# Autonomous floor scrubber-dryer

**Who needs it**
- Our cleaning teams in hospitals and airports, for long corridors and halls, by day among people and by night alone.
- We will build about 60 a year and maintain them ourselves for years. Our technicians must be able to repair them with ordinary tools and parts.
- Middle price class: cost matters, but less than uptime.

**Cleaning**
- Scrubs a path at least 1.0 m wide in one pass and leaves it dry, in turns too.
- Works at 0.8 m/s or more.
- Payload: 85 kg of water.
- Runs 5 hours on one charge at 1,400 W, on 24 V like our other equipment.

**Size and mass**
- Passes double doors 1.5 m wide in the clear.
- At most 1.7 m long, for our vans, and 1.35 m high, so that staff see over it.
- At most 500 kg filled, the rating of the vans' tail lifts.

**Floors and surroundings**
- Hard floors, uneven by up to 5 mm across the machine.
- Crosses door sills 10 mm high, and 5% ramps when filled.
- Wet floors, detergent and splashes every day.

**Safety**
- Stops within 0.6 m from working speed when someone steps in its way.
- Touching a wall or door post along its side harms neither.
- One person can push it aside when it is dead.
- Must meet IEC 63327.

**Daily care**
- Worn brushes are changed by hand, without tools.
- Dirty water runs into an ordinary floor drain, with no lifting.

---

**A wide path through a narrow door**

The brief wants at least 1.0 m of clean floor from a machine that passes 1.5 m doors and may touch their posts. A rigid scrub head of that width would take every knock. So the outer brushes must give way inward, and the inner ones must leave them room.

Two 550 mm discs would cover the path, but side by side they have nowhere to fold. They also need large drives: at 310 N each, friction of 0.3 and a mean radius of 0.22 m, each asks 20 N·m. I use four 280 mm discs. With about 155 N on each, the torque is 155 × 0.3 × 0.11 = 5.1 N·m, against a rated 7.5 N·m from a small brushless motor and a 10:1 planetary reducer. The path is 2 × (410 + 140) = 1,100 mm. Neighbouring discs overlap by 6 to 7 mm.

The outer two sit on wings whose upright pivots lie ahead of the brushes, so a wall or post folds them back and in, by 18° or 41 mm. The centre pair stands further back, and a folded wing brush passes the nearer one with 3 mm to spare. A spring of about 86 N, 54 mm from the pivot, holds each wing out. A wall pushes it in at the tip roller with 86 × 54 / 94 = 49 N.

Each wing turns in two 6004 bearings 32 mm apart. The brush pushes up with at most 175 N, 189 mm away, which loads each bearing with about 1 kN, a fifth of its static rating.

**Keeping the brushes flat**

The deck must lift clear for sills and follow the floor at work. A single hinged arm is simplest, but on a 280 mm arm, 10 mm of bristle wear tilts the deck by 2°. Slides stay level but clog in dirty water. I use two pairs of parallel arms on plastic bushes, each pair welded to a cross tube so that side loads do not twist the deck.

One self-locking actuator lowers the deck by 80 mm, then goes on 20 mm into a soft spring, with 10 mm left for wear. That is 110 of its 120 mm stroke. Each brush also hangs on a gimbal with 15 mm of travel and 3° of tilt. It works 8 mm up, where its 5 N/mm spring gives 28 × 5 = 140 N; the disc's own weight adds the rest. Three magnets hold the brush and three lugs turn it, so it pulls off by hand.

**Drying behind a turning robot**

Two driven wheels turn the robot on the spot. A steered drive wheel in the nose would take the brushes' room. But the drying blades sit up to 750 mm behind the axle, and if fixed to the frame they would sweep sideways off the wet track. So the squeegee swings 30° each way on a pivot under the chassis and trails.

Two links keep its pitch, and a roll pin lets both ends follow the floor. A wire rope lifts it. At work the rope is slack, so the tool rests on its own castors and the blades fold by 6 mm. The front blade reaches 40 mm beyond the brushes on each side. Two hand knobs in open slots let the tool break away if it catches.

**Water above the batteries**

At 1,400 W, five hours take 7.0 kWh. To last until a fifth of the capacity is lost takes 7.0 / 0.8 = 8.75 kWh. Two 25.6 V, 175 Ah lithium iron phosphate batteries hold 8.96 kWh and weigh 70 kg; two of 150 Ah, with 7.68 kWh, would fall short once a tenth was lost. Eight 175 Ah cells, each at most 54 × 174 × 207 mm, stand in a row 432 mm long. So they fit the case of 476 × 240 × 240 mm that the bay takes, with room beside them for the protection board. Lead-acid at 35 Wh/kg would weigh 256 kg and bring the filled robot from its budget of 385 kg to 571 kg.

Putting the 440 mm deep recovery tank behind the batteries would make the robot about 1.9 m long. So the clean tank wraps round the batteries in a U, and the recovery tank stands on a shelf above both. This puts dirty water high, but it drains by gravity. The recovery tank is full at 85 L, where a float switch ends the work. Its 10 mm walls are for the 15 kPa of a blocked hose, which loads the roof with 0.015 × 740 × 440 = 4.9 kN. That they hold it isn't shown: stress, buckling and creep have to be worked out.

**Driving, and stopping without tipping**

The steelwork may put the filled robot 35 kg over its budget, so I calculate with 420 kg. On a 5% ramp, with 2% rolling resistance, it needs 420 × 9.81 × 0.07 = 288 N. The drives give 2 × 26 / 0.125 = 416 N at their rating. Even with the whole weight on two wheels, the outer 6007 bearing sees 2,060 × 87 / 28 = 6.4 kN, against a static rating of about 10 kN.

The spring-applied brakes hold 2 × 42 N·m, or 672 N at the tyres. That gives 1.6 m/s², and 390 mm from 0.9 m/s, the safety relay's limit, with 0.15 s to react. The safety scanner's field reaches 560 mm.

Empty, at 300 kg, the same brakes give 672 / 300 = 2.2 m/s². I estimate that the rear castors lift at 2.4. That is close, so two rigid castors ride 12 mm off the floor ahead of the axle and catch the nose at 3.6°.

**What 60 a year allows**

The frame, deck and squeegee are welded from laser-cut sheet and sawn tube in S235, and powder coated against detergent; tooling for castings would not pay. Shafts, housings and motor cans are turned. The shell and lid are vacuum-formed ABS: the tool is cheap, and 5 mm sheet thins to about 2.9 mm on the shell. Hand-laid glass fibre would cost hours per shell. The tanks are rotomoulded HDPE, with about 2% of room because they shrink unevenly. Wing covers and the scanner's bracket are printed.

Motors, reducers, actuators, pump, sensors, drivers and safety relay are bought, so a technician can reorder them. Only the brush motors are glued into our own cans, so we must keep whole ones as spares.

The controllers sit on the front of a steel bulkhead, with sealed fuse boxes and contactors on its back, and above the shelf cables pass it only through sealed entries. Deck cables run through a comb and keep the same length raised or lowered. Each wing's motor cable enters the wing through a short corrugated conduit. The suction hose hangs in a bow that follows the squeegee.

**Building and servicing**

The welded frame takes wheels and castors first, then the deck's arms, the deck with its brush drives already on, and the squeegee. Tanks and batteries follow, then electronics, shell, panels and lid. All the shell's leads end in one connector. Batteries slide out at the rear, but the suction and drain hoses must be moved aside and the squeegee's actuator unscrewed first. I accept that for a rare job.

**Against the brief**

- Path 1.0 m: met, 1,100 mm. Dry in turns: to be tested.
- 0.8 m/s: met; the drives reach 1.3 m/s at 100 rpm, and are to be held to 0.8, below the safety relay's limit.
- 85 kg of water: missed for clean water, since that tank holds just under 80 L, beside 5 L of detergent. The recovery tank takes 85 L, but 82.5 L if moulded 1% small each way, so its float switch must sit about 10 mm higher, and its air outlet must still stay dry. The clean tank must become 50 mm taller, for 0.22 m² × 50 mm = 11 L more, so that it still holds 85 L if it is moulded 1% small each way; this lifts the shelf and all above it, so tipping has to be worked out again.
- 5 hours at 1,400 W on 24 V: met, 8.96 / 1.4 = 6.4 hours when new, and 5.1 hours when a fifth of the capacity is lost.
- Doors 1.5 m: met, 1,306 mm over the squeegee's rollers.
- Length and height: met, 1,188 mm high (1,238 mm with the taller clean tank) and 1,490 mm long, or about 1,610 mm with the squeegee fully swung.
- 500 kg: met, 385 kg by budget and about 420 kg at worst. The taller clean tank adds about 11 kg; at 431 kg the robot still stops within 0.52 m from 0.9 m/s down the ramp.
- Uneven by 5 mm: met for the brushes, which have 7 mm up and 8 mm down. The squeegee follows a slope, and its blades fold by 6 mm; with 4 mm they would hang 1 mm above a 5 mm hollow and leave it wet. That leaves 1 mm of fold in the hollow: drying there and the blades' wear are to be tested. The four wheels are mounted rigidly, so one may lift: the load left on each drive wheel has to be worked out, and may call for a rocking castor beam.
- Sills 10 mm: cleared with deck and squeegee raised, by 2 mm under the front castors, less the tyres' squash and wear, so that gap has to be worked out under load. Climbing a square edge from standstill asks up to 2,060 × 0.049 = 101 N·m of each drive wheel, against 60 at peak, so it must back off for a run-up, which is to be tested, or get stronger drives.
- 5% ramp: met for force; grip when wet is to be tested.
- Wet surroundings: to be tested.
- Stop in 0.6 m: not shown on a wet floor; by calculation, 390 mm on the level. Down a 5% ramp it would take 600 mm from 1.0 m/s, more than the scanner's field, so the safety relay trips at 0.9 m/s: 0.9² / 2.2 + 0.9 × 0.15 = 0.50 m. These sums need tyres that pass 672 N to a wet floor while the brushes carry part of the weight: to be tested. With 1,250 N left on the driven wheels, that asks a friction of up to 0.54; if the tyres slip, the speed limit must come down.
- Walls and posts: to be tested at speed.
- Pushing it dead: missed if it dies at work. A lever at the rear frees both brakes. Rolling takes about 80 N, plus gearbox drag. If it dies at work, deck and squeegee stay down, and the brushes alone add up to 620 × 0.3 = 186 N; to be tested. With rolling that is 266 N, too much to count on from one person, so the deck's actuator needs a hand crank within reach from outside. How the crank's shaft gets past shell and deck to the actuator's motor has to be worked out.
- IEC 63327: to be tested.
- Brushes by hand: met without tools for the outer pair. The centre pair is a reach of up to 500 mm under the deck, through an 86 mm gap and against about 94 N of magnets: to be tried, and if it fails, the deck must lift higher.
- Floor drain: met, the outlet lies 555 mm up and its 850 mm hose reaches the floor.
- Ordinary tools: met for swapping units, with hexagon keys, spanners and pliers; new bearings need a press.
- Cost: not costed.

Weak spots: along a wall the brushes leave a strip of about 100 mm. Gaps of 51 mm stay open beside the front skirt, where spray can escape; rubber flaps must close them. The deck actuator's driver limits its current, so I expect about 1,200 N of its 2,200 N; the deck needs under half of that.

The model that follows doesn't have the taller clean tank, the higher float switch, the flaps and the deck actuator's hand crank yet. All four hold up the release.

design.py (build123d, millimetres) builds the pieces and their assembly, and ends with product, the parts list, where each made piece names the folder of its shop programs. Its other words: bodies: what moves as one, the first standing still; joins: how the copies of a body hold; joints: a tree, each at 0 in the pose drawn; stops: copies that meet at the end of a range; loops: pins that close a linkage; couples: gears, screws, belts and cables; rolls: how it runs on the floor; springs: their two ends; cables: drawn only; order: each copy with the way it comes from, and how far; show: about six seconds of the product at work; along: threaded on before the wire is fixed; yearly: how many are made in a year; spec: the ratings, loads, sizes and flows of such a product; drives: what moves each axis; tools: tool points with their payload. Part 1 of 6:

FILE: design.py
"""Autonomous scrubber-dryer: two driven wheels, a lifting deck with four disc brushes, a trailing squeegee."""
import functools
import math
from collections import defaultdict

from build123d import *

# The nose points to -y. The origin lies on the floor under the centre of the shell's arc, and is the
# origin of many frame, cover and deck pieces too; tubes, wheel units, drives, pivots and fittings have their own.
# The robot stands parked, with deck and squeegee raised.

SIDES = (1, -1)
ON = (Align.CENTER, Align.CENTER, Align.MIN)
UNDER = (Align.CENTER, Align.CENTER, Align.MAX)
CUT = Mode.SUBTRACT
UP, DOWN, FRONT, REAR, RIGHT, LEFT = (0, 0, 1), (0, 0, -1), (0, -1, 0), (0, 1, 0), (1, 0, 0), (-1, 0, 0)
CLEAR = {3: 3.4, 4: 4.5, 5: 5.5, 6: 6.6, 8: 9, 10: 11}  # ISO 273 medium
PITCH = {3: 0.5, 4: 0.7, 5: 0.8, 6: 1, 8: 1.25, 10: 1.5, 12: 1.75}
LEAD_IN, PIN_HOLE = 0.5, 10.2
EDGE_BREAK = 0.3  # brushed onto the cut edges of the large sheets that a hand meets

# ---- Front shell
SHELL_R, SHELL_WALL = 430, 2.9  # a 5 mm sheet is drawn so thin
SHELL_LOW, SHELL_TOP, SHELL_BACK = 280, 1105, -125
SHELL_SLOPE, SHELL_ROUND = 3, 15  # the top falls toward the nose, which is its draft
BAND_DEEP, EDGE_BAND_DEEP, BAND_TOP, CREASE_OVER = 3, 1.5, 1068, 0.1
# Sunken bands: height, angle of each crease from the nose, and how much wider a level cut finds the crease where it leans
CENTRE_BAND = [(z, -a, a, 1) for z, a in ((240, 7.5), (400, 7.5), (540, 7.6), (670, 8.3), (810, 11), (940, 16.3), (1090, 26))]
SIDE_BAND = [(240, 24, 35.7, 1), (400, 24, 35.7, 1), (550, 24.1, 35.8, 1), (660, 24.7, 36.5, 1), (740, 26.6, 38.4, 1.05), (820, 30.6, 43.2, 1.2),
             (880, 35.2, 50.5, 1.45), (940, 41.8, 62.5, 1.9), (995, 51, 77, 2.4), (1042, 63.5, 91, 2.9), (1078, 78, 103, 3.6)]
EDGE_BAND = [(z, a, a + 26, stretch) for z, a, stretch in ((240, 53.3, 1), (340, 53.3, 1), (440, 53.3, 1), (520, 53.3, 1), (585, 53.6, 1), (640, 54.4, 1), (675, 55.8, 1.1),
                                                           (705, 57.9, 1.2), (732, 60.5, 1.35), (757, 63.8, 1.5), (781, 67.8, 1.7), (805, 72.5, 1.9), (830, 78, 2.1))]
BLEND, RIM_ROUND = 8, 14  # the radii of valleys and rims
CAMERA_Z, CAMERA_FLOOR, CAMERA_SIZE = 1002, -398, (25, 90, 25)
# Recesses, by their faces: a point and the way that the face looks
CAMERA_RECESS = [((0, CAMERA_FLOOR, CAMERA_Z), FRONT), ((0, CAMERA_FLOOR, 950), (0, -1, 0.19)), ((0, -427, 1062), (0, -0.5, -0.87)),
                 ((26, CAMERA_FLOOR, 0), (-0.58, -0.81, 0)), ((-26, CAMERA_FLOOR, 0), (0.58, -0.81, 0))]
POCKET_EYE, POCKET_LOOK = (302, -287, 572), (0.43, -0.8, -0.43)
SIDE_POCKET = [(POCKET_EYE, POCKET_LOOK), ((270, -335, 503), (0.36, -0.67, 0.65)), ((270, -335, 0), (1, -0.1, 0)), ((0, -268, 0), FRONT),
               ((302, -278, 0), (0.47, -0.88, 0))]  # the last is the upright step under the sensor
SONAR_Z, SONAR_STEP, SONAR_COUNT, SONAR_HOLE = 377, 15, 9, 12.5
RANGER_HOLE, SEALANT = 22.5, 0.03  # a film of sealant under each red ring
# Dimples: angle, height, radius of the floor from the axis, its diameter, slope of the wall
SONAR_DIMPLES = [(a, SONAR_Z, SHELL_R - 0.6 - {0: BAND_DEEP, 30: BAND_DEEP, 60: EDGE_BAND_DEEP}.get(abs(a), 0), 34, 8)
                 for a in (SONAR_STEP * (k - SONAR_COUNT // 2) for k in range(SONAR_COUNT))]
RANGER_DIMPLES, DEEP_DIMPLES = [(a, 611, 425.5, 49, 10) for a in (-29.7, 0, 29.7)], [(s * 46, 655, 419, 50, 33) for s in SIDES]
SCANNER_Z, SCANNER_WINDOW = 469, (76, 120)
LIDAR_Y, STOP_Y, KEY_AT = -197, -296, (37, -282)
SHELL_SCREWS = [(62, 859, SHELL_R), (68, 400, SHELL_R - EDGE_BAND_DEEP)]  # angle, height, radius


# ---------------------------------------------------------------- helpers
def polar(r, degrees, about=(0, 0)):
    return about[0] + r * math.cos(math.radians(degrees)), about[1] + r * math.sin(math.radians(degrees))


def circle_of(d, count, first=0, about=(0, 0)):
    return [polar(d / 2, first + 360 * k / count, about) for k in range(count)]


def grid(x, y, about=(0, 0)):
    return [(about[0] + s * x / 2, about[1] + t * y / 2) for s in SIDES for t in SIDES]


def at_z(points, z):
    return [(x, y, z) for x, y in points]


def flip(v, side):
    """The point or direction on the right (1) or left (-1) side."""
    return (side * v[0], *v[1:])


def facing(point, way, x=None):
    """A place whose z looks along way."""
    return Location(Plane(point, x_dir=x, z_dir=way))


def holes(points, way, d, depth):
    """Holes that start at the points and run along way. A thread is plain, at its major diameter."""
    add([Solid.make_cylinder(d / 2, depth, Plane(p, z_dir=way)) for p in points], mode=CUT)


def blind_threads(points, way, d, depth):
    """Tapped holes, drilled three pitches deeper."""
    holes(points, way, d, depth)
    holes(points, way, round(d - PITCH[d], 1), depth + 3 * PITCH[d])


def handed(side):
    """Turns the right-hand piece that is being built into the left-hand one."""
    if side < 0:
        mirror(about=Plane.YZ, mode=Mode.REPLACE)


def break_edges(sheet, t, size):
    """Chamfers the cut edges of the sheet that is being built, on both faces. Size 0 leaves them as the laser cuts them."""
    normals = defaultdict(list)
    for face in sheet.faces():
        for edge in face.edges():
            normals[edge].append(face.normal_at(edge @ 0.5))
    if size:
        chamfer([edge for edge, pair in normals.items() if abs(pair[0].dot(pair[-1])) < 0.1 and abs(edge.length - t) > 0.01], size)


def bent(points, t, r):
    """The section of a bent strip. The points trace one face, the metal lies to their left; r is the inside radius, or one for each bend."""
    corners = [Vector(*p) for p in points]
    ways = [(b - a).normalized() for a, b in zip(corners, corners[1:])]
    lefts = [Vector(-w.Y, w.X) for w in ways]
    edges = [Edge.make_line(corners[k], corners[k] + lefts[k] * t) for k in (0, -1)]
    for off in (0, t):
        here = corners[0] + lefts[0] * off
        for k, inside in enumerate(r if isinstance(r, tuple) else [r] * (len(ways) - 1)):
            turn = math.atan2(ways[k].cross(ways[k + 1]).Z, ways[k].dot(ways[k + 1]))
            back = (inside + t * (turn > 0)) * math.tan(abs(turn) / 2)
            first, last = corners[k + 1] - ways[k] * back + lefts[k] * off, corners[k + 1] + ways[k + 1] * back + lefts[k + 1] * off
            edges += [Edge.make_line(here, first), Edge.make_tangent_arc(first, ways[k], last)]
            here = last
        edges.append(Edge.make_line(here, corners[-1] + lefts[-1] * off))
    return Face(Wire.combine(edges)[0])


def outline(points, r=0):
    """A flat face through the points, with its corners rounded."""
    face = Face(Wire.make_polygon([Vector(*p) for p in points]))
    return face.fillet_2d(r, face.vertices()) if r else face


def both_sides(half):
    """An outline from its right half."""
    return half + [flip(p, -1) for p in reversed(half)]


def sector(inner, outer, first, last, about=(0, 0)):
    """Part of a ring, from the angle first to last."""
    arcs = [Edge.make_three_point_arc(*(polar(r, a, about) for a in (first, (first + last) / 2, last))) for r in (inner, outer)]
    return Face(Wire.combine(arcs + [Edge.make_line(polar(inner, a, about), polar(outer, a, about)) for a in (first, last)])[0])


def stepped(outside, inside=(), lead=LEAD_IN):
    """The half section (r, z) of a turned piece from its steps (diameter, from, to), with a lead-in on each outer corner."""
    points = [(d / 2, z) for d, a, b in outside for z in (a, b)]
    points += [(d / 2, z) for d, a, b in reversed(inside or [(0, outside[0][1], outside[-1][2])]) for z in (b, a)]
    section = []
    for before, here, after in zip(points[-1:] + points[:-1], points, points[1:] + points[:1]):
        back, on = Vector(*before) - Vector(*here), Vector(*after) - Vector(*here)
        size = min(lead, 0.45 * back.length, 0.45 * on.length)
        broken = here[0] > 0 and on.cross(back).Z > 0 and size > 0.1
        section += [(here[0] + v.normalized().X * size, here[1] + v.normalized().Y * size) for v in (back, on)] if broken else [here]
    return section


def revolved(section):
    """The solid of a half section about z."""
    with BuildPart() as solid:
        with BuildSketch(Plane.XZ):
            add(outline(section))
        revolve(axis=Axis.Z)
    return solid.part


def on_shell(angle, z, r):
    """A place on the shell, looking out of it."""
    out = (math.sin(math.radians(angle)), -math.cos(math.radians(angle)), 0)
    return facing((r * out[0], r * out[1], z), out, (-out[1], out[0], 0))


def on_top(x, y, below=0):
    """A place on the shell's sloping top."""
    z = SHELL_TOP + (y - SHELL_BACK) * math.tan(math.radians(SHELL_SLOPE))
    return Pos(x, y, z) * Rot(SHELL_SLOPE, 0, 0) * Pos(0, 0, -below)


# ---- Frame
HALF, FRAME_FRONT, FRAME_REAR, FRAME_TOP = 417, -120, 800, 1121
CHASSIS_Z, CHASSIS_T, DECK_BAY = 280, 4, 345
FLOOR = CHASSIS_Z + CHASSIS_T
TUBE, BEAM, TUBE_WALL, SHEET = 30, 40, 3, 3
BULK_Y, SHELF_Z = 10, 660
BULK_BACK, INNER, POST_X, POST_Y = BULK_Y + SHEET, HALF - TUBE, HALF - TUBE / 2, FRAME_REAR - TUBE / 2
BROW_Z, BROW_STEP = 1103, -38
BEAM_Y, BEAM_Z, SPINE_Y, SPINE_W, SPINE_Z = -98, (620, 915), -380, 70, (405, 1042)
MAST_TOP, MAST_T, COLLAR_LEG = 1088, 6, 11
RIB_HIGH, ACCESS_D, PIN_ACCESS_D, SLEEVE = 45, 14, 30, (14, 2.5)  # ribs under the chassis, holes for drivers, tubes for the handle's screws
COLLAR_SCREWS, MAST_CABLE = grid(60, 60, (0, LIDAR_Y)), (0, LIDAR_Y + 28)
SILL_X, SILL_LOW, SILL_KNEE, SILL_TOP, SILL_IN = 441, 226, 292, 340, 385
LUG_T = 8
# ---- Covers
PANEL_T, PANEL_BEND, PANEL_FLARE, PANEL_LIP = 2, -150, 35, 52
LIP_NOTCH, TRIM_Z, TRIM_TEETH, TRIM_PITCH = 9, 550, 24, 9.5  # a toothed trim covers the edge of the left lip's notch
TIE_AT, TIE_Z, AERIAL, AERIAL_Z = 42, {1: (1003, 1023), -1: (996, 1044)}, (8, 85), 965  # holes in the lips; two ties hold the aerial on the left one
RIVET_HOLE, RIVET_HEAD = 7, 0.6  # M5 blind rivet nuts; panels and shelf stand on their heads
PANEL_X, PANEL_Y, MID_RAIL_Z = HALF + RIVET_HEAD, FRAME_REAR + RIVET_HEAD, SHELF_Z - RIVET_HEAD - TUBE / 2
UPPER_PANEL, LOWER_PANEL = (460, BROW_Z), (342, 458)
PANEL_SCREWS = {UPPER_PANEL: [(y, z) for y in (-65, POST_Y) for z in (490, 780, 1060)] + [(380, MID_RAIL_Z)],
                LOWER_PANEL: [(y, z) for y in (-65, POST_Y) for z in (352, 435)]}  # y, z
REAR_SCREWS = [(s * POST_X, z) for s in SIDES for z in (400, 720, 1030)]  # x, z
LID_FRONT, LID_Z, LID_HIGH, LID_WALL, LID_DRAFT, LID_ROUND = -50, 1124, 26, 3.6, 8, 11
LID_FIELD = (200, 3)  # width and depth of the sunken field in its front, behind the lidar
LID_SEAL = (18, 740, 4)  # foam, which the lid squeezes by a quarter
HINGE_X, HINGE_PITCH, HINGE_AXIS, HINGE_LEAF = 234, 30, (-56, 1113), 3
STRIP_X, STRIP_Y, STRIP_TOP = (100, 298), -86, 1120
HINGE_FOOT_Y, HINGE_SCREW_UP, HINGE_PLATE = -71, 11, 5
LID_SINK, LID_RIB = 6, (10, 330)  # thickness and rear end of the ribs
HANDLE_X, HANDLE_D, HANDLE_OUT, HANDLE_BEND, HANDLE_TAP, HANDLE_Z = 320, 20, 110, 50, 20, FRAME_TOP - TUBE / 2
DISPLAY_AT, SUCTION_Z, EXHAUST_AT = (-210, 950), 1018, (-182, 1068)  # x, z on the rear panel, and the height of the suction hose's slot
# Isolator and charge socket sit on the frame and look through the battery door, which comes off with no lead on it
ISOLATOR_AT, SOCKET_AT, ISOLATOR_D, SOCKET_D, FITTING_Y, FITTING_HOLE = (-115, 597), (-190, 597), 60, 48, 795, 30.5
DOOR_W, DOOR_TOP, DOOR_LAP = 500, SHELF_Z - TUBE, 23
DOOR_SCREWS = [(s * (DOOR_W / 2 + 13), z) for s in SIDES for z in (330, 590)]
VENT, VENT_PITCH, VENT_COUNT, INTAKE_AT, VENT_AT = (150, 7), 20, 6, (110, 440), (140, 780)  # cooling air goes in by the door and out above the shelf
REAR_STOP_AT, HOOK_AT, HOOK_PITCH = (300, 980), (52, 1040), 64  # the stop button under the handle, and the holder of the drain hose
# ---- Lidar collar and low scanner
COLLAR_D, COLLAR_SEAM, COLLAR_TOP, LIDAR_NECK, LIDAR_TOP, LIDAR_D = 134, 1124, 1145, 1165, 1188, 77
RING_BOARD_D, RING_BOARD_Z, RING_BOARD_PLUG, RING_BOARD_SCREWS = 122, 1116, (3, 47), [(s * 42, 0) for s in SIDES]
RING_BOARD_REST = (-12, 47)  # a post beside the socket
SCANNER_SEAT = Pos(0, -413, 437) * Rot(32, 0, 0)
SCANNER_W, SCANNER_SCREWS = 70, [(s * 26, 0, 0) for s in SIDES]
BRACKET_Z, BRACKET_LIP = (411, 527), -430
BRACKET_SCREWS, CAMERA_SCREWS = [(s * 14, 416) for s in SIDES], [(0, CAMERA_Z + s * 22.5) for s in SIDES]  # x, z
# ---- Wheels and castors
WHEEL_D, WHEEL_W, TRACK, AXLE_Y = 250, 70, 650, 125
DRIVE_X, DRIVE_W, DRIVE_T, DRIVE_PCD, WHEEL_PCD, DRIVE_SHAFT, DRIVE_KEY = 228, 170, 6, 100, 70, 22, 6
DRIVE_TOE = (124, 15)  # the bracket's width beside the brushes, and how far above the axle its flanges begin
B6007, B6004, B6001 = (35, 62, 14), (20, 42, 12), (12, 28, 8)  # ISO 15: bore, outside, width
AXLE_BEARINGS, AXLE_FACE = (3, 31), 67
CASTOR_X, CASTOR_Y, CASTOR_BEAM, WELD_NUT_HOLE = 220, 560, (580, 150, 6), {6: 8, 8: 10.5}
CASTOR_D, CASTOR_W, CASTOR_H, CASTOR_OFF = 125, 37, 155, 38  # wheel, tread, height, trail
CASTOR_PL, CASTOR_PW, CASTOR_PT, CASTOR_HX, CASTOR_HY, CASTOR_HOLE = 100, 85, 3, 80, 60, 9  # the top plate and its holes
CASTOR_HUB, CASTOR_AXLE, CASTOR_T, CASTOR_RACE, CASTOR_RH = 44, 10, 3, 64, 11
# Two rigid castors ride just off the floor ahead of the axle. A hard stop or a step on the deck pitches the robot onto them, by 3.6 degrees at most
NOSE_AT, NOSE_GAP, NOSE_FOOT_T = (SILL_IN - BEAM / 2, -65), 12, 8
NOSE_D, NOSE_W, NOSE_H, NOSE_RIM, NOSE_ROUND, NOSE_HUB, NOSE_AXLE = 80, 30, 102, 59, 0.22, 36, 10  # wheel, tread, height, rim, the tread's rounding, hub, axle
NOSE_L, NOSE_B, NOSE_T, NOSE_HX, NOSE_HY, NOSE_HOLE, NOSE_SLOT, NOSE_TURN = 100, 85, 2.5, 80, 60, 9, 0, 90  # the top plate and its holes
NOSE_SEAT, NOSE_SCREWS = NOSE_GAP + NOSE_H, grid(NOSE_HY, NOSE_HX)
# One lever below the handle opens both brakes by two Bowden cables, so that a dead robot can be pushed
RELEASE_AT, RELEASE_BASE, RELEASE_SCREWS = (360, 860), (36, 90, 40), grid(24, 70)  # x, z on the rear panel
RELEASE_PIVOT, RELEASE_DRUM, RELEASE_REST, RELEASE_SWING, RELEASE_BAR = 22, 14.5, 20, 40, (12, 8)  # from the panel, the cables' radius, two angles, section
BRAKE_PIN_Z, BRAKE_REACH, BRAKE_SWING, BOWDEN_STOP_Z = -173, 53, 10, -135  # on the wheel unit
BOWDEN_D, BOWDEN_WAY, CLIP_T, CLIP_REACH = 5, (150, 262), 1, 17  # x, z of their holes in the castor beam
CLIP_SCREWS = [(x, z) for x, z in REAR_SCREWS if x > 0 and z < RELEASE_AT[1]]
# ---- Deck
DECK_Z, DECK_T, WING_Z, DECK_DROP = 218, 4, 203, 80
BRUSH_D, CAN_D, CAN_HIGH, CAN_PCD, CAN_SPIGOT = 280, 80, 72, 70, 40
WING_BRUSH = (410, -338)
CENTRE_BRUSHES = {1: (137, -133), -1: (-137, -60)}  # staggered, so that their paths overlap, and behind the room that the wings fold into
WING_PIVOT, WING_SWING, WING_R = (255, -446), 18, 150  # the pivot leads the brush, so a wall or a post folds the wing 41 inward
COVER_R, COVER_TOP, COVER_LOW, COVER_IN = 158, 208, 186, 318
COVER_BRIDGE, COVER_LUG = (84, 3, 125), (165, 14, 3)  # over the front tab: width, rise, inner radius; on each tab: radius of the screw, width, thickness
RAIL_R, RAIL_T, RAIL_Z, RAIL_END, RAIL_WRAP = 189, 5, (150, 193), 275, 30
INNER_TAB_X = 262  # a third tab, under the corner of the deck
WING_TABS, TAB_W, TAB_SCREW_Z, SKIRT_SCREW_Z, SKIRT_Z = (-85, 15), 36, 180, 159, (86, 168)
SKIRT_ANGLES, SKIRT_SCREW_X = (-70, -25, 22), 300
BUMPER_OUT, BUMPER_Z, BUMPER_END = 220, (158, 187), 238  # along a wall the tip roller stands 11 proud of it, and 5 when the wing is folded
CAP_SCREW, CAP_LIP = (268, WING_BRUSH[1] - BUMPER_OUT + 12), 2  # holds the bumper's end cap, which stands so much above and below it
FEELER_AT, FEELER_TURN, FEELER_SPAN, FEELER_Z, FEELER_TIP, FEELER_FOOT = (464, -318), -12, 200, 256, 165, 207
HOOD_X, HOOD_R, HOOD_FOOT = (322, 372), 60, (17, 21)
HOOD_SCREWS, COVER_SCREWS = [(330, WING_BRUSH[1] + s * (HOOD_R - 10)) for s in SIDES], [(430, -206)]
LUG_SCREWS = [polar(COVER_LUG[0], angle, WING_BRUSH) for angle in WING_TABS]
FRONT_RAIL_Y, FRONT_RAIL, FRONT_SCREWS = -534, (560, 12, 25), (-190, 0, 190)
APRON_Y, APRON_W, APRON_LOW, APRON_SCREW_Z, APRON_SCREWS = -520, 448, 128, 140, (-195, -65, 65, 195)
STOP_PIN_AT, STOP_PIN_D, UNION_AT, UNION_HIGH = (281, -345), 20, (252, -408), 17
WING_SWITCH_AT, WING_EDGE = (230, -250), 243  # the wing's inner edge passes under the switch as it folds
FEED_R, NOZZLE_HIGH, DRIP_TUBE = 62, 22, 55  # each nozzle stands over the cup in its brush's back
WING_NOZZLE, CENTRE_NOZZLES = polar(FEED_R, 155, WING_BRUSH), {s: polar(FEED_R, -90 - s * 45, CENTRE_BRUSHES[s]) for s in SIDES}
SPRING_POSTS, WING_SPRING_Z = ((58, -500), (228, -500)), 179
DECK_BEAM, DECK_BEAM_Y, KEEL_END = 396, (-350, WING_PIVOT[1]), -72  # under the plate
DOUBLER_T, DOUBLER_ROOT, DOUBLER_FRONT, WING_DOUBLER_W = 6, 135, -478, 84  # plates under deck and wings lead a brush's load to the beams
# Each side of the deck, from the front: past the pivot, round an ear for the stop pin, into a bay for the conduit's bracket, out to the wing's switch
DECK_SIDE = [(280, -545), (280, -400), (295, -382), (295, -331), (267, -331), (267, -369), (205, -369), (205, -298), (245, -274), (245, -232), (205, -192)]
CONDUIT_X, CONDUIT_Z, CONDUIT_W, CONDUIT_STAND, CONDUIT_EYE = 234, 243, 52, 18, 13
CONDUIT_FEET = [(254, WING_BRUSH[1] + s * 19) for s in SIDES]
PIVOT_PCD, PIVOT_PIN_PCD, PIVOT_CAP_PCD, PIVOT_HIGH, PIVOT_DROP, PIVOT_HOLE = 70, 38, 49, 48, 15, 54
TOWER_X, ARM_T, DECK_PIN_Y, FRAME_PIN_Y, FRAME_PIN_Z, ARM_SPACING = 180, 8, -310, -30, 355, 90
DECK_PIN_Z = FRAME_PIN_Z + DECK_DROP / 2
TAIL_Y, TAIL_Z, DECK_RISE = -100, DECK_Z + 16, 3  # pushed up from its parked height, the deck meets the arm brackets' toes with its towers' tails
ARM_LENGTH = math.hypot(FRAME_PIN_Y - DECK_PIN_Y, DECK_DROP / 2)
ARM_W, ARM_PLAY, ARM_TUBE_AT = 40, 0.5, 175  # end play at each tower, and the cross tube's distance from the frame's pin
ARM_IN = TOWER_X + ARM_T + ARM_PLAY + 1
LIFT_PRESS, BRUSH_WEAR = 20, 10  # the actuator goes on so far after the brushes have landed, into its spring, and further as they wear
LIFT_TRAVEL = DECK_DROP + LIFT_PRESS + BRUSH_WEAR
ARM_SWING = round(sum(math.degrees(math.asin(rise / ARM_LENGTH)) for rise in (DECK_DROP / 2, LIFT_TRAVEL - DECK_DROP / 2)), 1)
# At work the deck floats 30 up and 20 down. Its weight and the spring's 120 N put 620 N on the brushes, and leave over 1250 N on the driven wheels.
LIFT_LOW, LIFT_HIGH, LIFT_SPRING, LIFT_GIVE = 236, 476, 98, 50  # pins of the actuator, fitted length and travel of its spring
ARC_CENTRE, ARC_R, SQUEEGEE_HALF, SQUEEGEE_Z, SQUEEGEE_LIFT, SQUEEGEE_SWING = (0, 50), (755, 845), 645, 100, 30, 30
SQUEEGEE_T, FRONT_WEB_R, REAR_WEB_R, WEB_T, WEB_HIGH, BLADE_ARC, BLADE_SCREW_Z = 4, 773, 819, 5, 40, 50, 76
BLADE_FOLD, PLUG_T = 6, 10  # the blades reach so far below the castors, and fold on the floor
BLADE_ANGLES = [90 + 16 * k for k in range(-3, 4)]
ROLLER_AT, ROLLER_D, ROLLER_W, KNOB_AT, SPIGOT_AT, SUPPORT_AT = (597, 580), 112, 24, (110, 842), (0, 849), (331, 870)
END_TAB = (36, 62)  # so narrow that the roller stands at least 4 proud of the steel at every angle of swing
# Two castors on threaded stems set the blades' fold, a turnbuckle as the lower link sets their pitch, and a roll pin lets both ends follow the floor
SUPPORT_RISE, SUPPORT_STEM, SUPPORT_TURN, TURNBUCKLE = 22, 50, 22, 90
ROLL_BAR, ROLL_Y, ROLL_GAP = (114, 30, 30), 798, 2
YOKE_W, YOKE_PIN_Y, LINK_LENGTH, LINK_Z, LINK_SECTION, MOUNT_T = 61, 610, 145, (72, 122), (50, 20), 5
ROPE_ARM, WINCH_Y, WINCH_EYE_Z = 125, 748, 400
SWING_STOP = (58, 34, 21)  # where it meets the yoke, behind the swing axis; its length and height
# ---- Tanks, battery and what stands on the shelf
TANK_WALL, RECOVERY_WALL, TANK_ROUND, GASKET_T = 6, 10, 30, 5  # the recovery tank bears the full 15 kPa of a blocked hose
PAD, PAD_GAP = (30, 340, 4), 3  # foam, squeezed by a quarter, takes up the tolerance of tanks and batteries
TANK_PAD, CLEAN_GAP, TANK_PLAY = (60, 300, 12), 9, 12  # a moulded tank strays by 1%, and has about 2% of room each way
FILLER_D, OUTLET_D, FLOAT_D, ELBOW_D, DUMP_D, HATCH_PILOT, HATCH_PILOT_DEEP = 50, 20, 24, 45, 32, 3.3, 7.5
CLEAN_TANK, BATTERY_BAY = (380, 20, 762), (255, 185)  # half width, front, rear
SHORT_LEG = 605  # the right leg ends here, and leaves a shaft for the drain, walled off from the batteries by their tray
RECOVERY_TANK, RECOVERY_Y, HATCH_D, HATCH_PCD = (740, 440, 376), 502, 200, 228
SHELF_TOP, CLEAN_TOP = SHELF_Z + SHEET, SHELF_Z - CLEAN_GAP
RECOVERY_TOP = SHELF_TOP + RECOVERY_TANK[2]
FILLER_AT, OUTLET_AT, VACUUM_PORT, FLOAT_AT, INLET_AT, DRAIN_AT = (-310, 100), (300, 320), (-110, 345), (290, 400), (-40, 660), (305, 655)
# The float switch ends the work at 85 L. The inlet comes through the roof and blows at the rear wall; the air leaves by a window that faces the front wall.
# Both windows stay dry at 2 m/s2, and the inlet's hose lies higher than the roof, so that nothing runs back.
FULL_Z, INLET_RISE, VACUUM_RISE, ELBOW_LEG, SHROUD_WINDOW, INLET_SHROUD, FLOAT_SHROUD = 957, 30, 38, 45, 28, 32, 60
HOSE_BEND, HOSE_BOW = 175, (160, 520)  # the suction hose's radius at the tank, and x, z of the bow that gives it slack for the squeegee's drop and swing
# The vacuum motor's own fan draws its cooling air from the battery bay, through a well in the clean tank and a hole in the shelf.
AIR_HOLE, AIR_WELL, VACUUM_HIGH, DEMISTER = 110, (140, 35), 205, (120, 60)
DRAIN_Z, DRAIN_OUT, DRAIN_DROP, SADDLE_PITCH = 610, 828, 55, 64  # the drain pipe is clipped under the rear rail, and turns down behind the panel
LEVEL_AT, DUMP_AT, DUMP_Z, SIGHT_Y, SIGHT_CLIP_Z = (330, 90), (-317, 700), 250, 840, 690  # the clean tank's level sender, and its sight hose
EXHAUST_PORT = (-72, 52)  # from the vacuum motor's axis
BATTERY, BATTERY_X, BATTERY_Y, TRAY_T = (240, 476, 240), 121, 457, 3
POLE_X, POLE_BACK, POLE_HIGH, FUSE_HIGH = 70, 50, 14, 20
STRAP_W, STRAP_T, STRAP_FOOT, STRAP_PLAY, TANK_STRAP_X = 30, 2, 16, 2, 200
VACUUM_AT, VACUUM_PCD, CANISTER_AT, CANISTER, SHELF_CABLE = (-110, 150), 176, (220, 160), (130, 170, 230), (60, 240)
SHELF_FRONT, TANK_STOP_Y, TANK_STOP_HIGH, TANK_STOP_SLIDE = 80, (440, 700), 50, 10
SHELF_SCREWS = [(s * POST_X, y) for s in SIDES for y in (SHELF_FRONT, *TANK_STOP_Y)]
# ---- Cased units: size, and their places (x, z) on the bulkhead or (x, y) on the deck
UPPER_ROW, LOWER_ROW, POWER_ROW = 838, 698, 1030
POWER_UNITS = {"Fuse box": ((90, 80, 34), [(322, POWER_ROW)]), "Main contactor": ((60, 70, 56), [(215, POWER_ROW), (123, POWER_ROW)]),  # sealed, on the bulkhead's back, under the lid
               "Branch fuse box": ((130, 80, 34), [(-30, POWER_ROW)]), "Precharge resistor": ((40, 20, 16), [(70, 935)])}
UNITS = {"Navigation computer": ((140, 100, 55), [(-262, UPPER_ROW)]), "Safety relay": ((45, 80, 55), [(108, UPPER_ROW)]), "Converter": ((62, 90, 32), [(198, UPPER_ROW)]),
         "Vacuum relay": ((34, 50, 36), [(-310, LOWER_ROW)]), "Shell connector": ((90, 40, 36), [(100, 985)]),
         "Brush driver": ((56, 80, 30), [(s * x, LOWER_ROW) for s in SIDES for x in (220, 124)]), "Traction controller": ((130, 90, 42), [(0, LOWER_ROW)]),
         "Solution pump": ((70, 130, 64), [(300, 500)]), "Inertial sensor": ((36, 36, 16), [(-272, 380)]), **POWER_UNITS}
ENTRIES, ENTRY_D, DETERGENT_HOLE = {"control": (255, 925), "branches": (-42, 915), "tanks": (-145, 990)}, 44, (398, 930)
DECK_UNITS = {"Junction box": ((84, 52, 44), (51, -272)), "Dosing pump": ((82, 56, 56), (-105, -302)), "Solenoid valve": ((40, 22, 22), (-8, -380)),
              "Water manifold": ((36, 16, 20), (140, -408)), "Water filter": ((80, 80, 72), (137, -260))}
FILTER_PORTS = 18
EAR = 7
BOARDS = {"Cleaning board": ((120, 90), (-105, UPPER_ROW)), "Sonar board": ((90, 90), (14, UPPER_ROW))}
BOARD_T, BOARD_INSET, BOARD_STANDOFF = 1.6, 5, 10
COMB, COMB_Z, COMB_SCREWS = (230, 32, 14), 320, (-105, 105)  # grips the cables that go to wheels and deck
WHEEL_LEADS, DECK_LEAD_Y = ((9, 38), (4, 22), (4, 12)), -16  # diameter and x of motor, brake and encoder leads
JUNCTION_LEADS, CENTRE_LEAD_X, WING_LEAD_X, DETERGENT_X = ((7, 57), (4, 47)), 70, 84, -55
CASE_HALF, CASE_DEEP, CASE_Z = 362, 72, (650, 890)
CASE_SCREWS = [(s * (CASE_HALF + 16), z) for s in SIDES for z in (680, 830)]


def unit_screws(name):
    size, spots = UNITS[name]
    return [(x + s * (size[0] / 2 + EAR), z) for x, z in spots for s in SIDES]


def deck_unit_screws(name):
    size, (x, y) = DECK_UNITS[name]
    return [(x + s * (size[0] / 2 - EAR), y) for s in SIDES]


def board_screws(name, about=None):
    size, spot = BOARDS[name]
    return grid(size[0] - 2 * BOARD_INSET, size[1] - 2 * BOARD_INSET, about or spot)


def at_y(points, y):
    return [(x, y, z) for x, z in points]


def at_x(points, x):
    return [(x, y, z) for y, z in points]


def strap_screws(x, y, length):
    return [(x, y + s * (length / 2 + STRAP_FOOT)) for s in SIDES]


# ---------------------------------------------------------------- front shell
def band(rows, deep, wall):
    """What a sunken band takes from the shell, wall below its outer face. Each crease is a rim and a valley, two arcs that meet."""
    floor, drop, share, sections = SHELL_R - deep - wall, deep + CREASE_OVER, (BLEND + wall) / (BLEND + RIM_ROUND), []
    for z, first, last, stretch in rows:
        wide = stretch * math.degrees(math.sqrt(2 * (BLEND + RIM_ROUND) * drop) / SHELL_R)
        spot = lambda rise, a: on_shell(a, z, floor + rise).position
        edges, ends = [], []
        for middle, out in ((first, -1), (last, 1)):
            on = lambda u: spot(drop * (u * u / share if u <= share else 1 - (1 - u) ** 2 / (1 - share)), middle + out * (u - 0.4) * wide)
            ends.append((on(0), spot(4 * deep, middle + out * 0.6 * wide)))
            edges += [Edge.make_three_point_arc(on(0), on(share / 2), on(share)), Edge.make_three_point_arc(on(share), on((1 + share) / 2), on(1)), Edge.make_line(on(1), ends[-1][1])]
        edges += [Edge.make_three_point_arc(a, spot(rise, (first + last) / 2), b) for a, b, rise in zip(*ends, (0, 4 * deep))]
        sections.append(Wire(edges))
    return Solid.make_loft(sections)


def recess(faces, centre, size, wall):
    """What a recess with flat faces and blended corners takes from the shell."""
    with BuildPart() as room:
        with Locations(centre):
            Box(*size)
        planes = [Plane(Vector(point) - Vector(way).normalized() * wall, z_dir=way) for point, way in faces]
        for plane in planes:
            split(bisect_by=plane, keep=Keep.TOP)
        valleys = [e for e in room.edges() if sum(abs(p.to_local_coords(e.center()).Z) < 1e-4 for p in planes) == 2]
        fillet(valleys, BLEND + wall)
    return room.part


def dimple(angle, z, r, d, slope, wall, blend=0):
    """A flat seat for a sensor, with a sloping wall."""
    deep, floor = SHELL_R + 2 - r, d / 2 + wall * math.tan(math.radians(slope / 2))
    with BuildPart() as seat:
        Cone(floor, floor + deep / math.tan(math.radians(slope)), deep, align=ON, rotation=(0, 0, 90))
        if blend:
            fillet(seat.faces().sort_by(Axis.Z)[0].edges(), blend + wall)
    return on_shell(angle, z, r - wall) * seat.part


@functools.cache
def shell_body(wall):
    """The solid under the shell's outer face (wall 0) or inner face, which is the forming tool."""
    with BuildPart() as body:
        with Locations((0, 0, SHELL_LOW - 30)):
            Cylinder(SHELL_R - wall, SHELL_TOP, align=ON, rotation=(0, 0, 90))
        split(bisect_by=Plane(on_top(0, SHELL_BACK, wall)), keep=Keep.BOTTOM)
        fillet(body.faces().sort_by(Axis.Z)[-1].edges(), SHELL_ROUND - wall)
        split(bisect_by=Plane.XZ.offset(-SHELL_BACK - 15), keep=Keep.TOP)
        with BuildPart(mode=CUT):  # the centre band runs out under the top's edge
            add(band(CENTRE_BAND, BAND_DEEP, wall))
            with Locations((0, 0, BAND_TOP + wall / 10 - 15)):
                Cone(SHELL_R - wall - 2 * BAND_DEEP, SHELL_R - wall + 2 * BAND_DEEP, 60, align=ON, rotation=(0, 0, 90), mode=CUT)
        for cutter in (band(SIDE_BAND, BAND_DEEP, wall), band(EDGE_BAND, EDGE_BAND_DEEP, wall)):
            add([cutter, cutter.mirror(Plane.YZ)], mode=CUT)
        pocket = recess(SIDE_POCKET, (320, -320, 560), (160, 160, 260), wall)
        for cutter in (pocket, pocket.mirror(Plane.YZ), recess(CAMERA_RECESS, (0, -415, 920), (220, 60, 400), wall), *(dimple(*d, wall, BLEND) for d in DEEP_DIMPLES)):
            before = body.part
            add(cutter, mode=CUT)
            fillet(new_edges(before, cutter, combined=body.part), RIM_ROUND - wall)
        add([dimple(*d, wall) for d in SONAR_DIMPLES + RANGER_DIMPLES], mode=CUT)
    return body.part


SONAR_SEATS = [on_shell(*d[:3]) for d in SONAR_DIMPLES] + [facing(flip(POCKET_EYE, s), flip(POCKET_LOOK, s)) for s in SIDES]
RANGER_SEATS = [on_shell(*d[:3]) for d in RANGER_DIMPLES + DEEP_DIMPLES]
SHELL_SEATS = [on_shell(s * a, z, r) for a, z, r in SHELL_SCREWS for s in SIDES]
SHELL_HOLES = ([(p, SONAR_HOLE) for p in SONAR_SEATS] + [(p, RANGER_HOLE) for p in RANGER_SEATS] + [(p, CLEAR[5]) for p in SHELL_SEATS]
               + [(on_top(0, STOP_Y), 22.5), (on_top(*KEY_AT), 19.5), (on_top(*MAST_CABLE), 18)] + [(on_top(*p), COLLAR_LEG + 3) for p in COLLAR_SCREWS])
SHELL_WINDOWS = [(CAMERA_Z, CAMERA_SIZE[0] + 2, CAMERA_SIZE[1] + 2, 13), (SCANNER_Z, *SCANNER_WINDOW, 6)]  # height, size, corner


def make_front_shell():
    with BuildPart() as shell:
        add(shell_body(0))
        split(bisect_by=Plane.XY.offset(SHELL_LOW), keep=Keep.TOP)
        split(bisect_by=Plane.XZ.offset(-SHELL_BACK), keep=Keep.TOP)
        add(shell_body(SHELL_WALL), mode=CUT)
        with BuildSketch(Plane.XZ.offset(SHELL_R + 5)):
            for z, wide, high, corner in SHELL_WINDOWS:
                with Locations((0, z)):
                    RectangleRounded(wide, high, corner)
        extrude(amount=-60, mode=CUT)
        add([place * Solid.make_cylinder(d / 2, 4 * SHELL_WALL, Plane.XY.offset(-3 * SHELL_WALL)) for place, d in SHELL_HOLES], mode=CUT)
    return shell.part


# ---------------------------------------------------------------- welded frame
HINGE_SCREWS = [(s * HINGE_X + t * HINGE_PITCH / 2, HINGE_FOOT_Y) for s in SIDES for t in SIDES]
BATTERY_SCREWS = [p for s in SIDES for p in strap_screws(s * BATTERY_X, BATTERY_Y, BATTERY[1] + STRAP_PLAY)]
WINCH_SCREWS = [(s * 62, SHELF_Z - TUBE / 2) for s in SIDES]
SADDLE_SCREWS = [(DRAIN_AT[0] + s * SADDLE_PITCH / 2, POST_Y) for s in SIDES]


def make_chassis_plate(broken=EDGE_BREAK):
    edge = SILL_X - SHEET
    with BuildPart() as plate:
        with BuildSketch(Plane.XY.offset(CHASSIS_Z)):
            add(outline(both_sides([(DECK_BAY, BULK_Y - 8), (DECK_BAY, FRAME_FRONT), (edge, FRAME_FRONT), (edge, FRAME_REAR)]), 2))
            with Locations((0, WINCH_Y - 12)):  # the lift rope passes here
                SlotOverall(150, 44, mode=CUT)
            with Locations((0, CASTOR_Y)):  # the squeegee's pivot goes in here
                Circle(PIVOT_PCD / 2 + 15, mode=CUT)
            with Locations(DUMP_AT):
                Circle(DUMP_D, mode=CUT)
            with Locations(*[(s * 110, 350) for s in SIDES]):  # windows under the battery tray
                RectangleRounded(170, 200, 20, mode=CUT)
        extrude(amount=CHASSIS_T)
        break_edges(plate, CHASSIS_T, broken)
        holes(at_z(BATTERY_SCREWS, FLOOR), DOWN, CLEAR[6], CHASSIS_T)
    return plate.part


def make_chassis_rib(broken=EDGE_BREAK):
    """One in front of the drive brackets and one behind them, from sill to sill."""
    with BuildPart() as rib:
        Box(2 * (SILL_X - SHEET), DRIVE_T, RIB_HIGH, align=UNDER)
        break_edges(rib, DRIVE_T, broken)
    return rib.part


SILL_LINE = [(SILL_IN, SILL_LOW), (SILL_X, SILL_LOW), (SILL_X, SILL_KNEE), (HALF + SHEET + 0.5, SILL_TOP)]


def make_sill(broken=EDGE_BREAK):
    with BuildPart() as sill:
        with BuildSketch(Plane.XZ):
            add(bent(SILL_LINE, SHEET, SHEET))
        extrude(amount=(FRAME_REAR - FRAME_FRONT) / 2, both=True)
        break_edges(sill, SHEET, broken)
    return sill.part


def make_sill_cap():
    with BuildPart() as cap:
        with BuildSketch(Plane.XZ):
            add(outline(SILL_LINE + [(SILL_IN, SILL_TOP)], 5))
        extrude(amount=SHEET / 2, both=True)
    return cap.part


def make_bulkhead():
    top = FRAME_TOP - SHEET
    with BuildPart() as wall:
        with BuildSketch(Plane.XY.offset(FLOOR)):
            add(bent(both_sides([(HALF, FRAME_FRONT), (HALF, BULK_BACK)]), SHEET, SHEET))
        extrude(amount=top - FLOOR)
        with BuildSketch(Plane.YZ):  # the flanges step down under the brow
            add(outline([(FRAME_FRONT - 1, BROW_Z - SHEET), (BROW_STEP + 10, BROW_Z - SHEET), (BROW_STEP + 10, top + 1), (FRAME_FRONT - 1, top + 1)]))
        extrude(amount=HALF, both=True, mode=CUT)
        with BuildSketch(Plane.XZ.offset(-BULK_Y)):  # above the shelf it has no window, and keeps water from the electronics
            with Locations((0, 470)):
                RectangleRounded(270, 240, 25)
        extrude(amount=-SHEET, mode=CUT)
        for points, d in (([OUTLET_AT], 44), (ENTRIES.values(), ENTRY_D), ([DETERGENT_HOLE], 16)):
            holes(at_y(points, BULK_Y), REAR, d, SHEET)
        holes(at_y([p for name in UNITS for p in unit_screws(name)] + CASE_SCREWS + [(x, COMB_Z) for x in COMB_SCREWS], BULK_Y), REAR, 4, SHEET)
        holes(at_y([p for name in BOARDS for p in board_screws(name)], BULK_Y), REAR, 3, SHEET)
        for s in SIDES:
            holes(at_x([p for row in PANEL_SCREWS.values() for p in row if p[0] < 0], s * HALF), flip(LEFT, s), RIVET_HOLE, SHEET)
            holes(at_x([(FRAME_PIN_Y, FRAME_PIN_Z + k * ARM_SPACING) for k in (0, 1)], s * HALF), flip(LEFT, s), PIN_ACCESS_D, SHEET)
    return wall.part


def make_brow(broken=EDGE_BREAK):
    with BuildPart() as brow:
        with BuildSketch(Plane.YZ):
            add(bent([(BULK_BACK, FRAME_TOP), (BROW_STEP, FRAME_TOP), (BROW_STEP, BROW_Z), (FRAME_FRONT - 3, BROW_Z)], SHEET, SHEET))
        extrude(amount=HALF, both=True)
        break_edges(brow, SHEET, broken)
        holes(at_z(HINGE_SCREWS, BROW_Z), DOWN, CLEAR[5], SHEET)
    return brow.part


def square_tube(size, length):
    """EN 10219 hollow section along z, about its middle."""
    with BuildPart() as tube:
        with BuildSketch():
            RectangleRounded(size, size, 1.5 * TUBE_WALL)
            RectangleRounded(size - 2 * TUBE_WALL, size - 2 * TUBE_WALL, 0.5 * TUBE_WALL, mode=CUT)
        extrude(amount=length / 2, both=True)
    return tube.part


POST_LENGTH, TOP_RAIL_LENGTH, MID_RAIL_LENGTH = FRAME_TOP - TUBE - FLOOR, FRAME_REAR - BULK_BACK, FRAME_REAR - TUBE - BULK_BACK
STAY_LENGTH, MAST_LENGTH = BEAM_Y - BEAM / 2 - SPINE_Y - SHEET, MAST_TOP - MAST_T - BEAM_Z[1] - TUBE / 2
POST_MID, MID_RAIL_MID = FLOOR + POST_LENGTH / 2, BULK_BACK + MID_RAIL_LENGTH / 2


def make_rear_post(side):
    with BuildPart() as post:
        add(square_tube(TUBE, POST_LENGTH))
        holes([(side * TUBE / 2, 0, z - POST_MID) for row in PANEL_SCREWS.values() for y, z in row if y == POST_Y], flip(LEFT, side), RIVET_HOLE, TUBE_WALL)
        holes([(0, TUBE / 2, z - POST_MID) for x, z in REAR_SCREWS if x > 0], FRONT, RIVET_HOLE, TUBE_WALL)
    return post.part


def make_mid_rail(side):
    with BuildPart() as rail:
        add(square_tube(TUBE, MID_RAIL_LENGTH), rotation=(90, 0, 0))
        holes([(0, y - MID_RAIL_MID, TUBE / 2) for x, y in SHELF_SCREWS if x > 0], DOWN, RIVET_HOLE, TUBE_WALL)
        holes([(side * TUBE / 2, PANEL_SCREWS[UPPER_PANEL][-1][0] - MID_RAIL_MID, 0)], flip(LEFT, side), RIVET_HOLE, TUBE_WALL)
    return rail.part


def make_top_rail():
    return square_tube(TUBE, TOP_RAIL_LENGTH)


def make_handle_rail():
    with BuildPart() as rail:
        add(square_tube(TUBE, 2 * INNER), rotation=(0, 90, 0))
        holes([(s * HANDLE_X, TUBE / 2, 0) for s in SIDES], FRONT, SLEEVE[0], TUBE)
    return rail.part


def make_rail_sleeve():
    """The handle's screw clamps through it, and not across the hollow rail."""
    with BuildPart() as sleeve:
        Cylinder(SLEEVE[0] / 2, TUBE + RIVET_HEAD, align=ON)
        Cylinder(SLEEVE[0] / 2 - SLEEVE[1], TUBE + RIVET_HEAD, align=ON, mode=CUT)
    return sleeve.part


def make_rear_rail():
    with BuildPart() as rail:
        add(square_tube(TUBE, 2 * INNER), rotation=(0, 90, 0))
        holes([(x, -TUBE / 2, 0) for x, z in WINCH_SCREWS], REAR, CLEAR[6], TUBE_WALL)
        holes([(x, TUBE / 2, 0) for x, z in WINCH_SCREWS], FRONT, ACCESS_D, TUBE_WALL)
        holes([(x, 0, -TUBE / 2) for x, _ in SADDLE_SCREWS], UP, RIVET_HOLE, TUBE_WALL)
    return rail.part


def make_isolator_plate():
    """Hangs under the rear rail, above the way of the batteries."""
    left, right, low = SOCKET_AT[0] - 35, ISOLATOR_AT[0] + 35, ISOLATOR_AT[1] - 29
    with BuildPart() as plate:
        with BuildSketch(Plane.XZ.offset(-FITTING_Y)):
            add(outline([(left, low), (right, low), (right, DOOR_TOP), (left, DOOR_TOP)], 3))
        extrude(amount=SHEET)
        holes(at_y([ISOLATOR_AT, SOCKET_AT], FITTING_Y), FRONT, FITTING_HOLE, SHEET)
    return plate.part


def make_lift_beam():
    with BuildPart() as beam:
        add(square_tube(BEAM, 2 * (HALF - SHEET)), rotation=(0, 90, 0))
        holes([(0, 0, BEAM / 2)], DOWN, 14, BEAM)  # H7, for the plunger's bushes
    return beam.part


def make_upper_beam():
    return square_tube(BEAM, 2 * (HALF - SHEET))


def make_spine_stay():
    return square_tube(TUBE, STAY_LENGTH)


def make_lidar_mast():
    return square_tube(TUBE, MAST_LENGTH)


BUTTON_PLATE = (170, 70, 5)  # width, depth, and how far its middle lies behind the stop button


def make_mast_plate():
    """Its two prongs catch the button plate when a hand strikes the stop button."""
    half, tip = BUTTON_PLATE[0] / 2, STOP_Y - LIDAR_Y - 9
    with BuildPart() as plate:
        with BuildSketch():
            add(outline(both_sides([(42, 45), (half, -30), (half, tip), (55, tip), (55, -58)]), 8))
        extrude(amount=-MAST_T)
        holes([(x, y - LIDAR_Y, 0) for x, y in COLLAR_SCREWS], DOWN, 4, MAST_T)
        holes([(0, MAST_CABLE[1] - LIDAR_Y, 0)], DOWN, 16, MAST_T)
    return plate.part

def make_button_plate():
    """Under the shell's top, clamped by the nuts of stop button and key. About the button."""
    with BuildPart() as plate:
        with BuildSketch():
            with Locations((0, BUTTON_PLATE[2])):
                RectangleRounded(*BUTTON_PLATE[:2], 8)
        extrude(amount=-SHEET)
        holes([(0, 0, 0)], DOWN, 22.5, SHEET)
        holes([(KEY_AT[0], KEY_AT[1] - STOP_Y, 0)], DOWN, 19.5, SHEET)
    return plate.part


def make_cable_comb():
    """Each cable is pushed through a narrower slot into its hole."""
    leads = [(d, s * x, BULK_Y - 5 * UNITS["Traction controller"][0][2] / 12) for d, x in WHEEL_LEADS for s in SIDES]
    leads += [(d, x, DECK_LEAD_Y) for d, x in [*JUNCTION_LEADS, (4, DETERGENT_X), *[(7, s * x) for s in SIDES for x in (WING_LEAD_X, CENTRE_LEAD_X)]]]
    with BuildPart() as comb:
        with BuildSketch(Plane.XY.offset(COMB_Z)):
            with Locations((0, BULK_Y - COMB[1] / 2)):
                RectangleRounded(*COMB[:2], 3)
            for d, x, y in leads:
                with Locations((x, y)):
                    Circle(d / 2, mode=CUT)
                    Rectangle(0.75 * d, COMB[1], align=(Align.CENTER, Align.MAX), mode=CUT)
        extrude(amount=COMB[2] / 2, both=True)
        holes([(x, BULK_Y, COMB_Z) for x in COMB_SCREWS], FRONT, CLEAR[4], COMB[1])
    return comb.part


SPINE_CABLES = [(0, CAMERA_Z), (0, 470)]


def make_sensor_spine():
    with BuildPart() as spine:
        with BuildSketch(Plane.XY.offset(SPINE_Z[0])):
            add(bent(both_sides([(-SPINE_W / 2, SPINE_Y + 18), (-SPINE_W / 2, SPINE_Y)]), SHEET, SHEET))
        extrude(amount=SPINE_Z[1] - SPINE_Z[0])
        holes(at_y(CAMERA_SCREWS, SPINE_Y), REAR, CLEAR[3], SHEET)
        holes(at_y(BRACKET_SCREWS, SPINE_Y), REAR, 4, SHEET)
        holes(at_y([(0, BRACKET_Z[1] - 12)], SPINE_Y), REAR, CLEAR[4], SHEET)
        holes(at_y(SPINE_CABLES, SPINE_Y), REAR, 16, SHEET)
    return spine.part


def make_shell_lug(row):
    """Reaches from the bulkhead's flange to the inside of the shell, and takes one edge screw."""
    angle, _, r = SHELL_SCREWS[row]
    r, root = r - SHELL_WALL, HALF - SHEET
    with BuildPart() as lug:
        with BuildSketch():
            add(sector(r - 24, r, angle - 92, angle - 88))
            add(outline([polar(r - 24, angle - 92), polar(r - 1, angle - 88), (root - 14, FRAME_FRONT + 2), (root, FRAME_FRONT + 2), (root, FRAME_FRONT + 42), (root - 30, FRAME_FRONT + 42)]))
        extrude(amount=LUG_T / 2, both=True)
        blind_threads([polar(r, angle - 90)], polar(-1, angle - 90), 5, 12)
    return lug.part


def make_arm_bracket():
    """Its toe is the deck's upper stop."""
    low, high, pin, toe = FLOOR + 4, BEAM_Z[0] + BEAM / 2, FRAME_PIN_Z + ARM_SPACING, TAIL_Z + DECK_RISE
    with BuildPart() as bracket:
        with BuildSketch(Plane.YZ):
            add(outline([(BULK_Y, low), (BULK_Y, high), (BEAM_Y + BEAM / 2, high), (BEAM_Y + BEAM / 2, high - BEAM), (-40, 540), (-40, pin + 50), (FRAME_PIN_Y - 22, pin + 20),
                         (FRAME_PIN_Y - 22, low + 40), (TAIL_Y - 26, toe + 22), (TAIL_Y - 26, toe), (TAIL_Y - 2, toe), (FRAME_PIN_Y - 10, low)], 3))
        extrude(amount=ARM_T)
        holes([(0, FRAME_PIN_Y, FRAME_PIN_Z + k * ARM_SPACING) for k in (0, 1)], RIGHT, 10, ARM_T)
    return bracket.part


def make_drive_bracket():
    """About the axle, with z outward and y up; its top edge is welded under the chassis."""
    top, half = CHASSIS_Z - WHEEL_D / 2, DRIVE_W / 2
    with BuildPart() as bracket:
        with BuildSketch(Plane.XZ.offset(-top)):
            add(bent(both_sides([(half, -60), (half, 0)]), DRIVE_T, 8))
        extrude(amount=top + 68)
        with Locations(*[(s * half, DRIVE_TOE[1], 0) for s in SIDES]):
            Box(DRIVE_W - DRIVE_TOE[0], top, DRIVE_W, align=(Align.CENTER, Align.MAX, Align.CENTER), mode=CUT)
        holes([(0, 0, 0)], DOWN, B6007[1] + 0.4, DRIVE_T)
        holes(at_z(circle_of(DRIVE_PCD, 4, 45), 0), DOWN, CLEAR[8], DRIVE_T)
    return bracket.part


CASTOR_SCREWS = [p for s in SIDES for p in grid(CASTOR_HY, CASTOR_HX, (s * CASTOR_X, 0))]


def make_castor_beam(broken=EDGE_BREAK):
    length, wide, t = CASTOR_BEAM
    with BuildPart() as beam:
        with BuildSketch(Plane.YZ):
            add(bent(both_sides([(-wide / 2, CHASSIS_Z - CASTOR_H), (-wide / 2, 0)]), t, 8))
        extrude(amount=length / 2, both=True)
        break_edges(beam, t, broken)
        holes(at_z(CASTOR_SCREWS, 0), UP, WELD_NUT_HOLE[8], t)
        holes(at_z(circle_of(PIVOT_PCD, 4, 45), 0), UP, 6, t)
        holes([(0, 0, 0)], UP, PIVOT_HOLE, t)
        holes([(BOWDEN_WAY[0], -wide / 2, BOWDEN_WAY[1] - CASTOR_H)], REAR, 16, wide)
    return beam.part


NOSE_LEG = CHASSIS_Z - NOSE_SEAT - NOSE_FOOT_T


def make_nose_leg():
    """Hangs under the chassis, against the sill's edge, and carries an anti-tip castor."""
    return square_tube(BEAM, NOSE_LEG)


def make_nose_foot():
    with BuildPart() as foot:
        with BuildSketch():
            RectangleRounded(NOSE_B, NOSE_L, 8)
            Circle(12, mode=CUT)  # drains the leg
        extrude(amount=NOSE_FOOT_T)
        holes(NOSE_SCREWS, UP, 8, NOSE_FOOT_T)
    return foot.part


def make_swing_stop():
    """Hangs under the castor beam; the squeegee's yoke meets its face at x = 0."""
    _, length, high = SWING_STOP
    with BuildPart() as stop:
        with BuildSketch(Plane.XZ):
            add(outline([(0, 0), (0, -high), (length / 2, -high), (length, -high / 3), (length, 0)], 2))
        extrude(amount=ARM_T / 2, both=True)
    return stop.part


# ---------------------------------------------------------------- covers
def make_side_panel(span, side, broken=EDGE_BREAK):
    """Its front lip turns in over the edge of the shell."""
    low, high = span
    lip = Plane(Pos(PANEL_X + PANEL_T, PANEL_BEND) * Rot(0, 0, -90 - PANEL_FLARE) * Rot(90, 0, 0))
    tip = lip.from_local_coords((PANEL_LIP, 0))
    with BuildPart() as panel:
        with BuildSketch(Plane.XY.offset(low)):
            add(bent([(tip.X, tip.Y), (PANEL_X + PANEL_T, PANEL_BEND), (PANEL_X + PANEL_T, PANEL_Y + PANEL_T)], PANEL_T, 3))
        extrude(amount=high - low)
        with BuildSketch(lip):
            if span == UPPER_PANEL:  # a sloping top corner, and a long shallow notch for the fingers
                add(outline([(PANEL_LIP, 1050), (PANEL_LIP - 10, 1062), (12, 1078), (12, high), (PANEL_LIP, high)]))
                add(outline([(PANEL_LIP, 535), (PANEL_LIP - LIP_NOTCH, 548), (PANEL_LIP - LIP_NOTCH, 806), (PANEL_LIP, 819)]))
                with Locations(*[(TIE_AT, z) for z in TIE_Z[side]]):
                    Circle(2)
            else:  # air slot
                with Locations((27, 397)):
                    SlotOverall(66, 22, rotation=90)
        extrude(amount=2 * PANEL_T, both=True, mode=CUT)
        break_edges(panel, PANEL_T, broken)
        holes(at_x(PANEL_SCREWS[span], PANEL_X), RIGHT, CLEAR[5], PANEL_T)
        handed(side)
    return panel.part


LEFT_LIP = Pos(-PANEL_X - PANEL_T, PANEL_BEND) * Rot(0, 0, PANEL_FLARE - 90)  # on its outer face: x toward its edge, y into the sheet


def make_edge_trim():
    leg, back, wall = 4, 5, 1
    with BuildPart() as trim:
        with BuildSketch():
            with Locations(((back - leg) / 2, PANEL_T / 2)):
                RectangleRounded(leg + back, PANEL_T + 2 * wall, 0.8)
            Rectangle(leg, PANEL_T, align=(Align.MAX, Align.MIN), mode=CUT)
        extrude(amount=TRIM_TEETH * TRIM_PITCH)
        with Locations(*[(0, PANEL_T / 2, k * TRIM_PITCH) for k in range(1, TRIM_TEETH)]):
            Box(2 * leg, 3 * PANEL_T, 3.5, align=(Align.MAX, Align.CENTER, Align.CENTER), mode=CUT)
    return trim.part


def make_aerial():
    with BuildPart() as aerial:
        Cylinder(AERIAL[0] / 2, AERIAL[1], align=ON)
        fillet(aerial.edges().filter_by(GeomType.CIRCLE), 2)
    return aerial.part


def make_cable_tie():
    """Drawn tight round the aerial, on whose axis it lies, and round the lip's edge."""
    d, t, wide = AERIAL[0], 1, 2.5
    with BuildPart() as tie:
        with BuildSketch():
            with Locations((-0.25, PANEL_T / 2)):
                RectangleRounded(d + 0.5 + 2 * t, d + PANEL_T + 2 * t, t)
            with Locations(Pos(0, -d / 2 - 2) * Rot(0, 0, -90 - PANEL_FLARE)):
                Rectangle(4, 4)  # head
                Rectangle(22, t, align=(Align.MIN, Align.CENTER))  # tail
            with Locations((-0.25, PANEL_T / 2)):
                Rectangle(d + 0.5, d + PANEL_T, mode=CUT)
        extrude(amount=wide / 2, both=True)
    return tie.part


DISPLAY_SIZE, DISPLAY_PITCH = (250, 160), (230, 140)
DISPLAY_SCREWS = grid(*DISPLAY_PITCH, DISPLAY_AT)
HOOK_SCREWS = [(HOOK_AT[0] + s * HOOK_PITCH / 2, HOOK_AT[1]) for s in SIDES]
SIGHT_PITCH = 40
SIGHT_SCREWS = [(DUMP_AT[0] + s * SIGHT_PITCH / 2, SIGHT_CLIP_Z) for s in SIDES]


RELEASE_HOLES = [(RELEASE_AT[0] + x, RELEASE_AT[1] + z) for x, z in RELEASE_SCREWS]


def vents(at):
    """Two banks of slots."""
    with BuildSketch() as slots:
        with Locations(at, flip(at, -1)):
            with GridLocations(0, VENT_PITCH, 1, VENT_COUNT):
                SlotOverall(*VENT)
    return slots.sketch
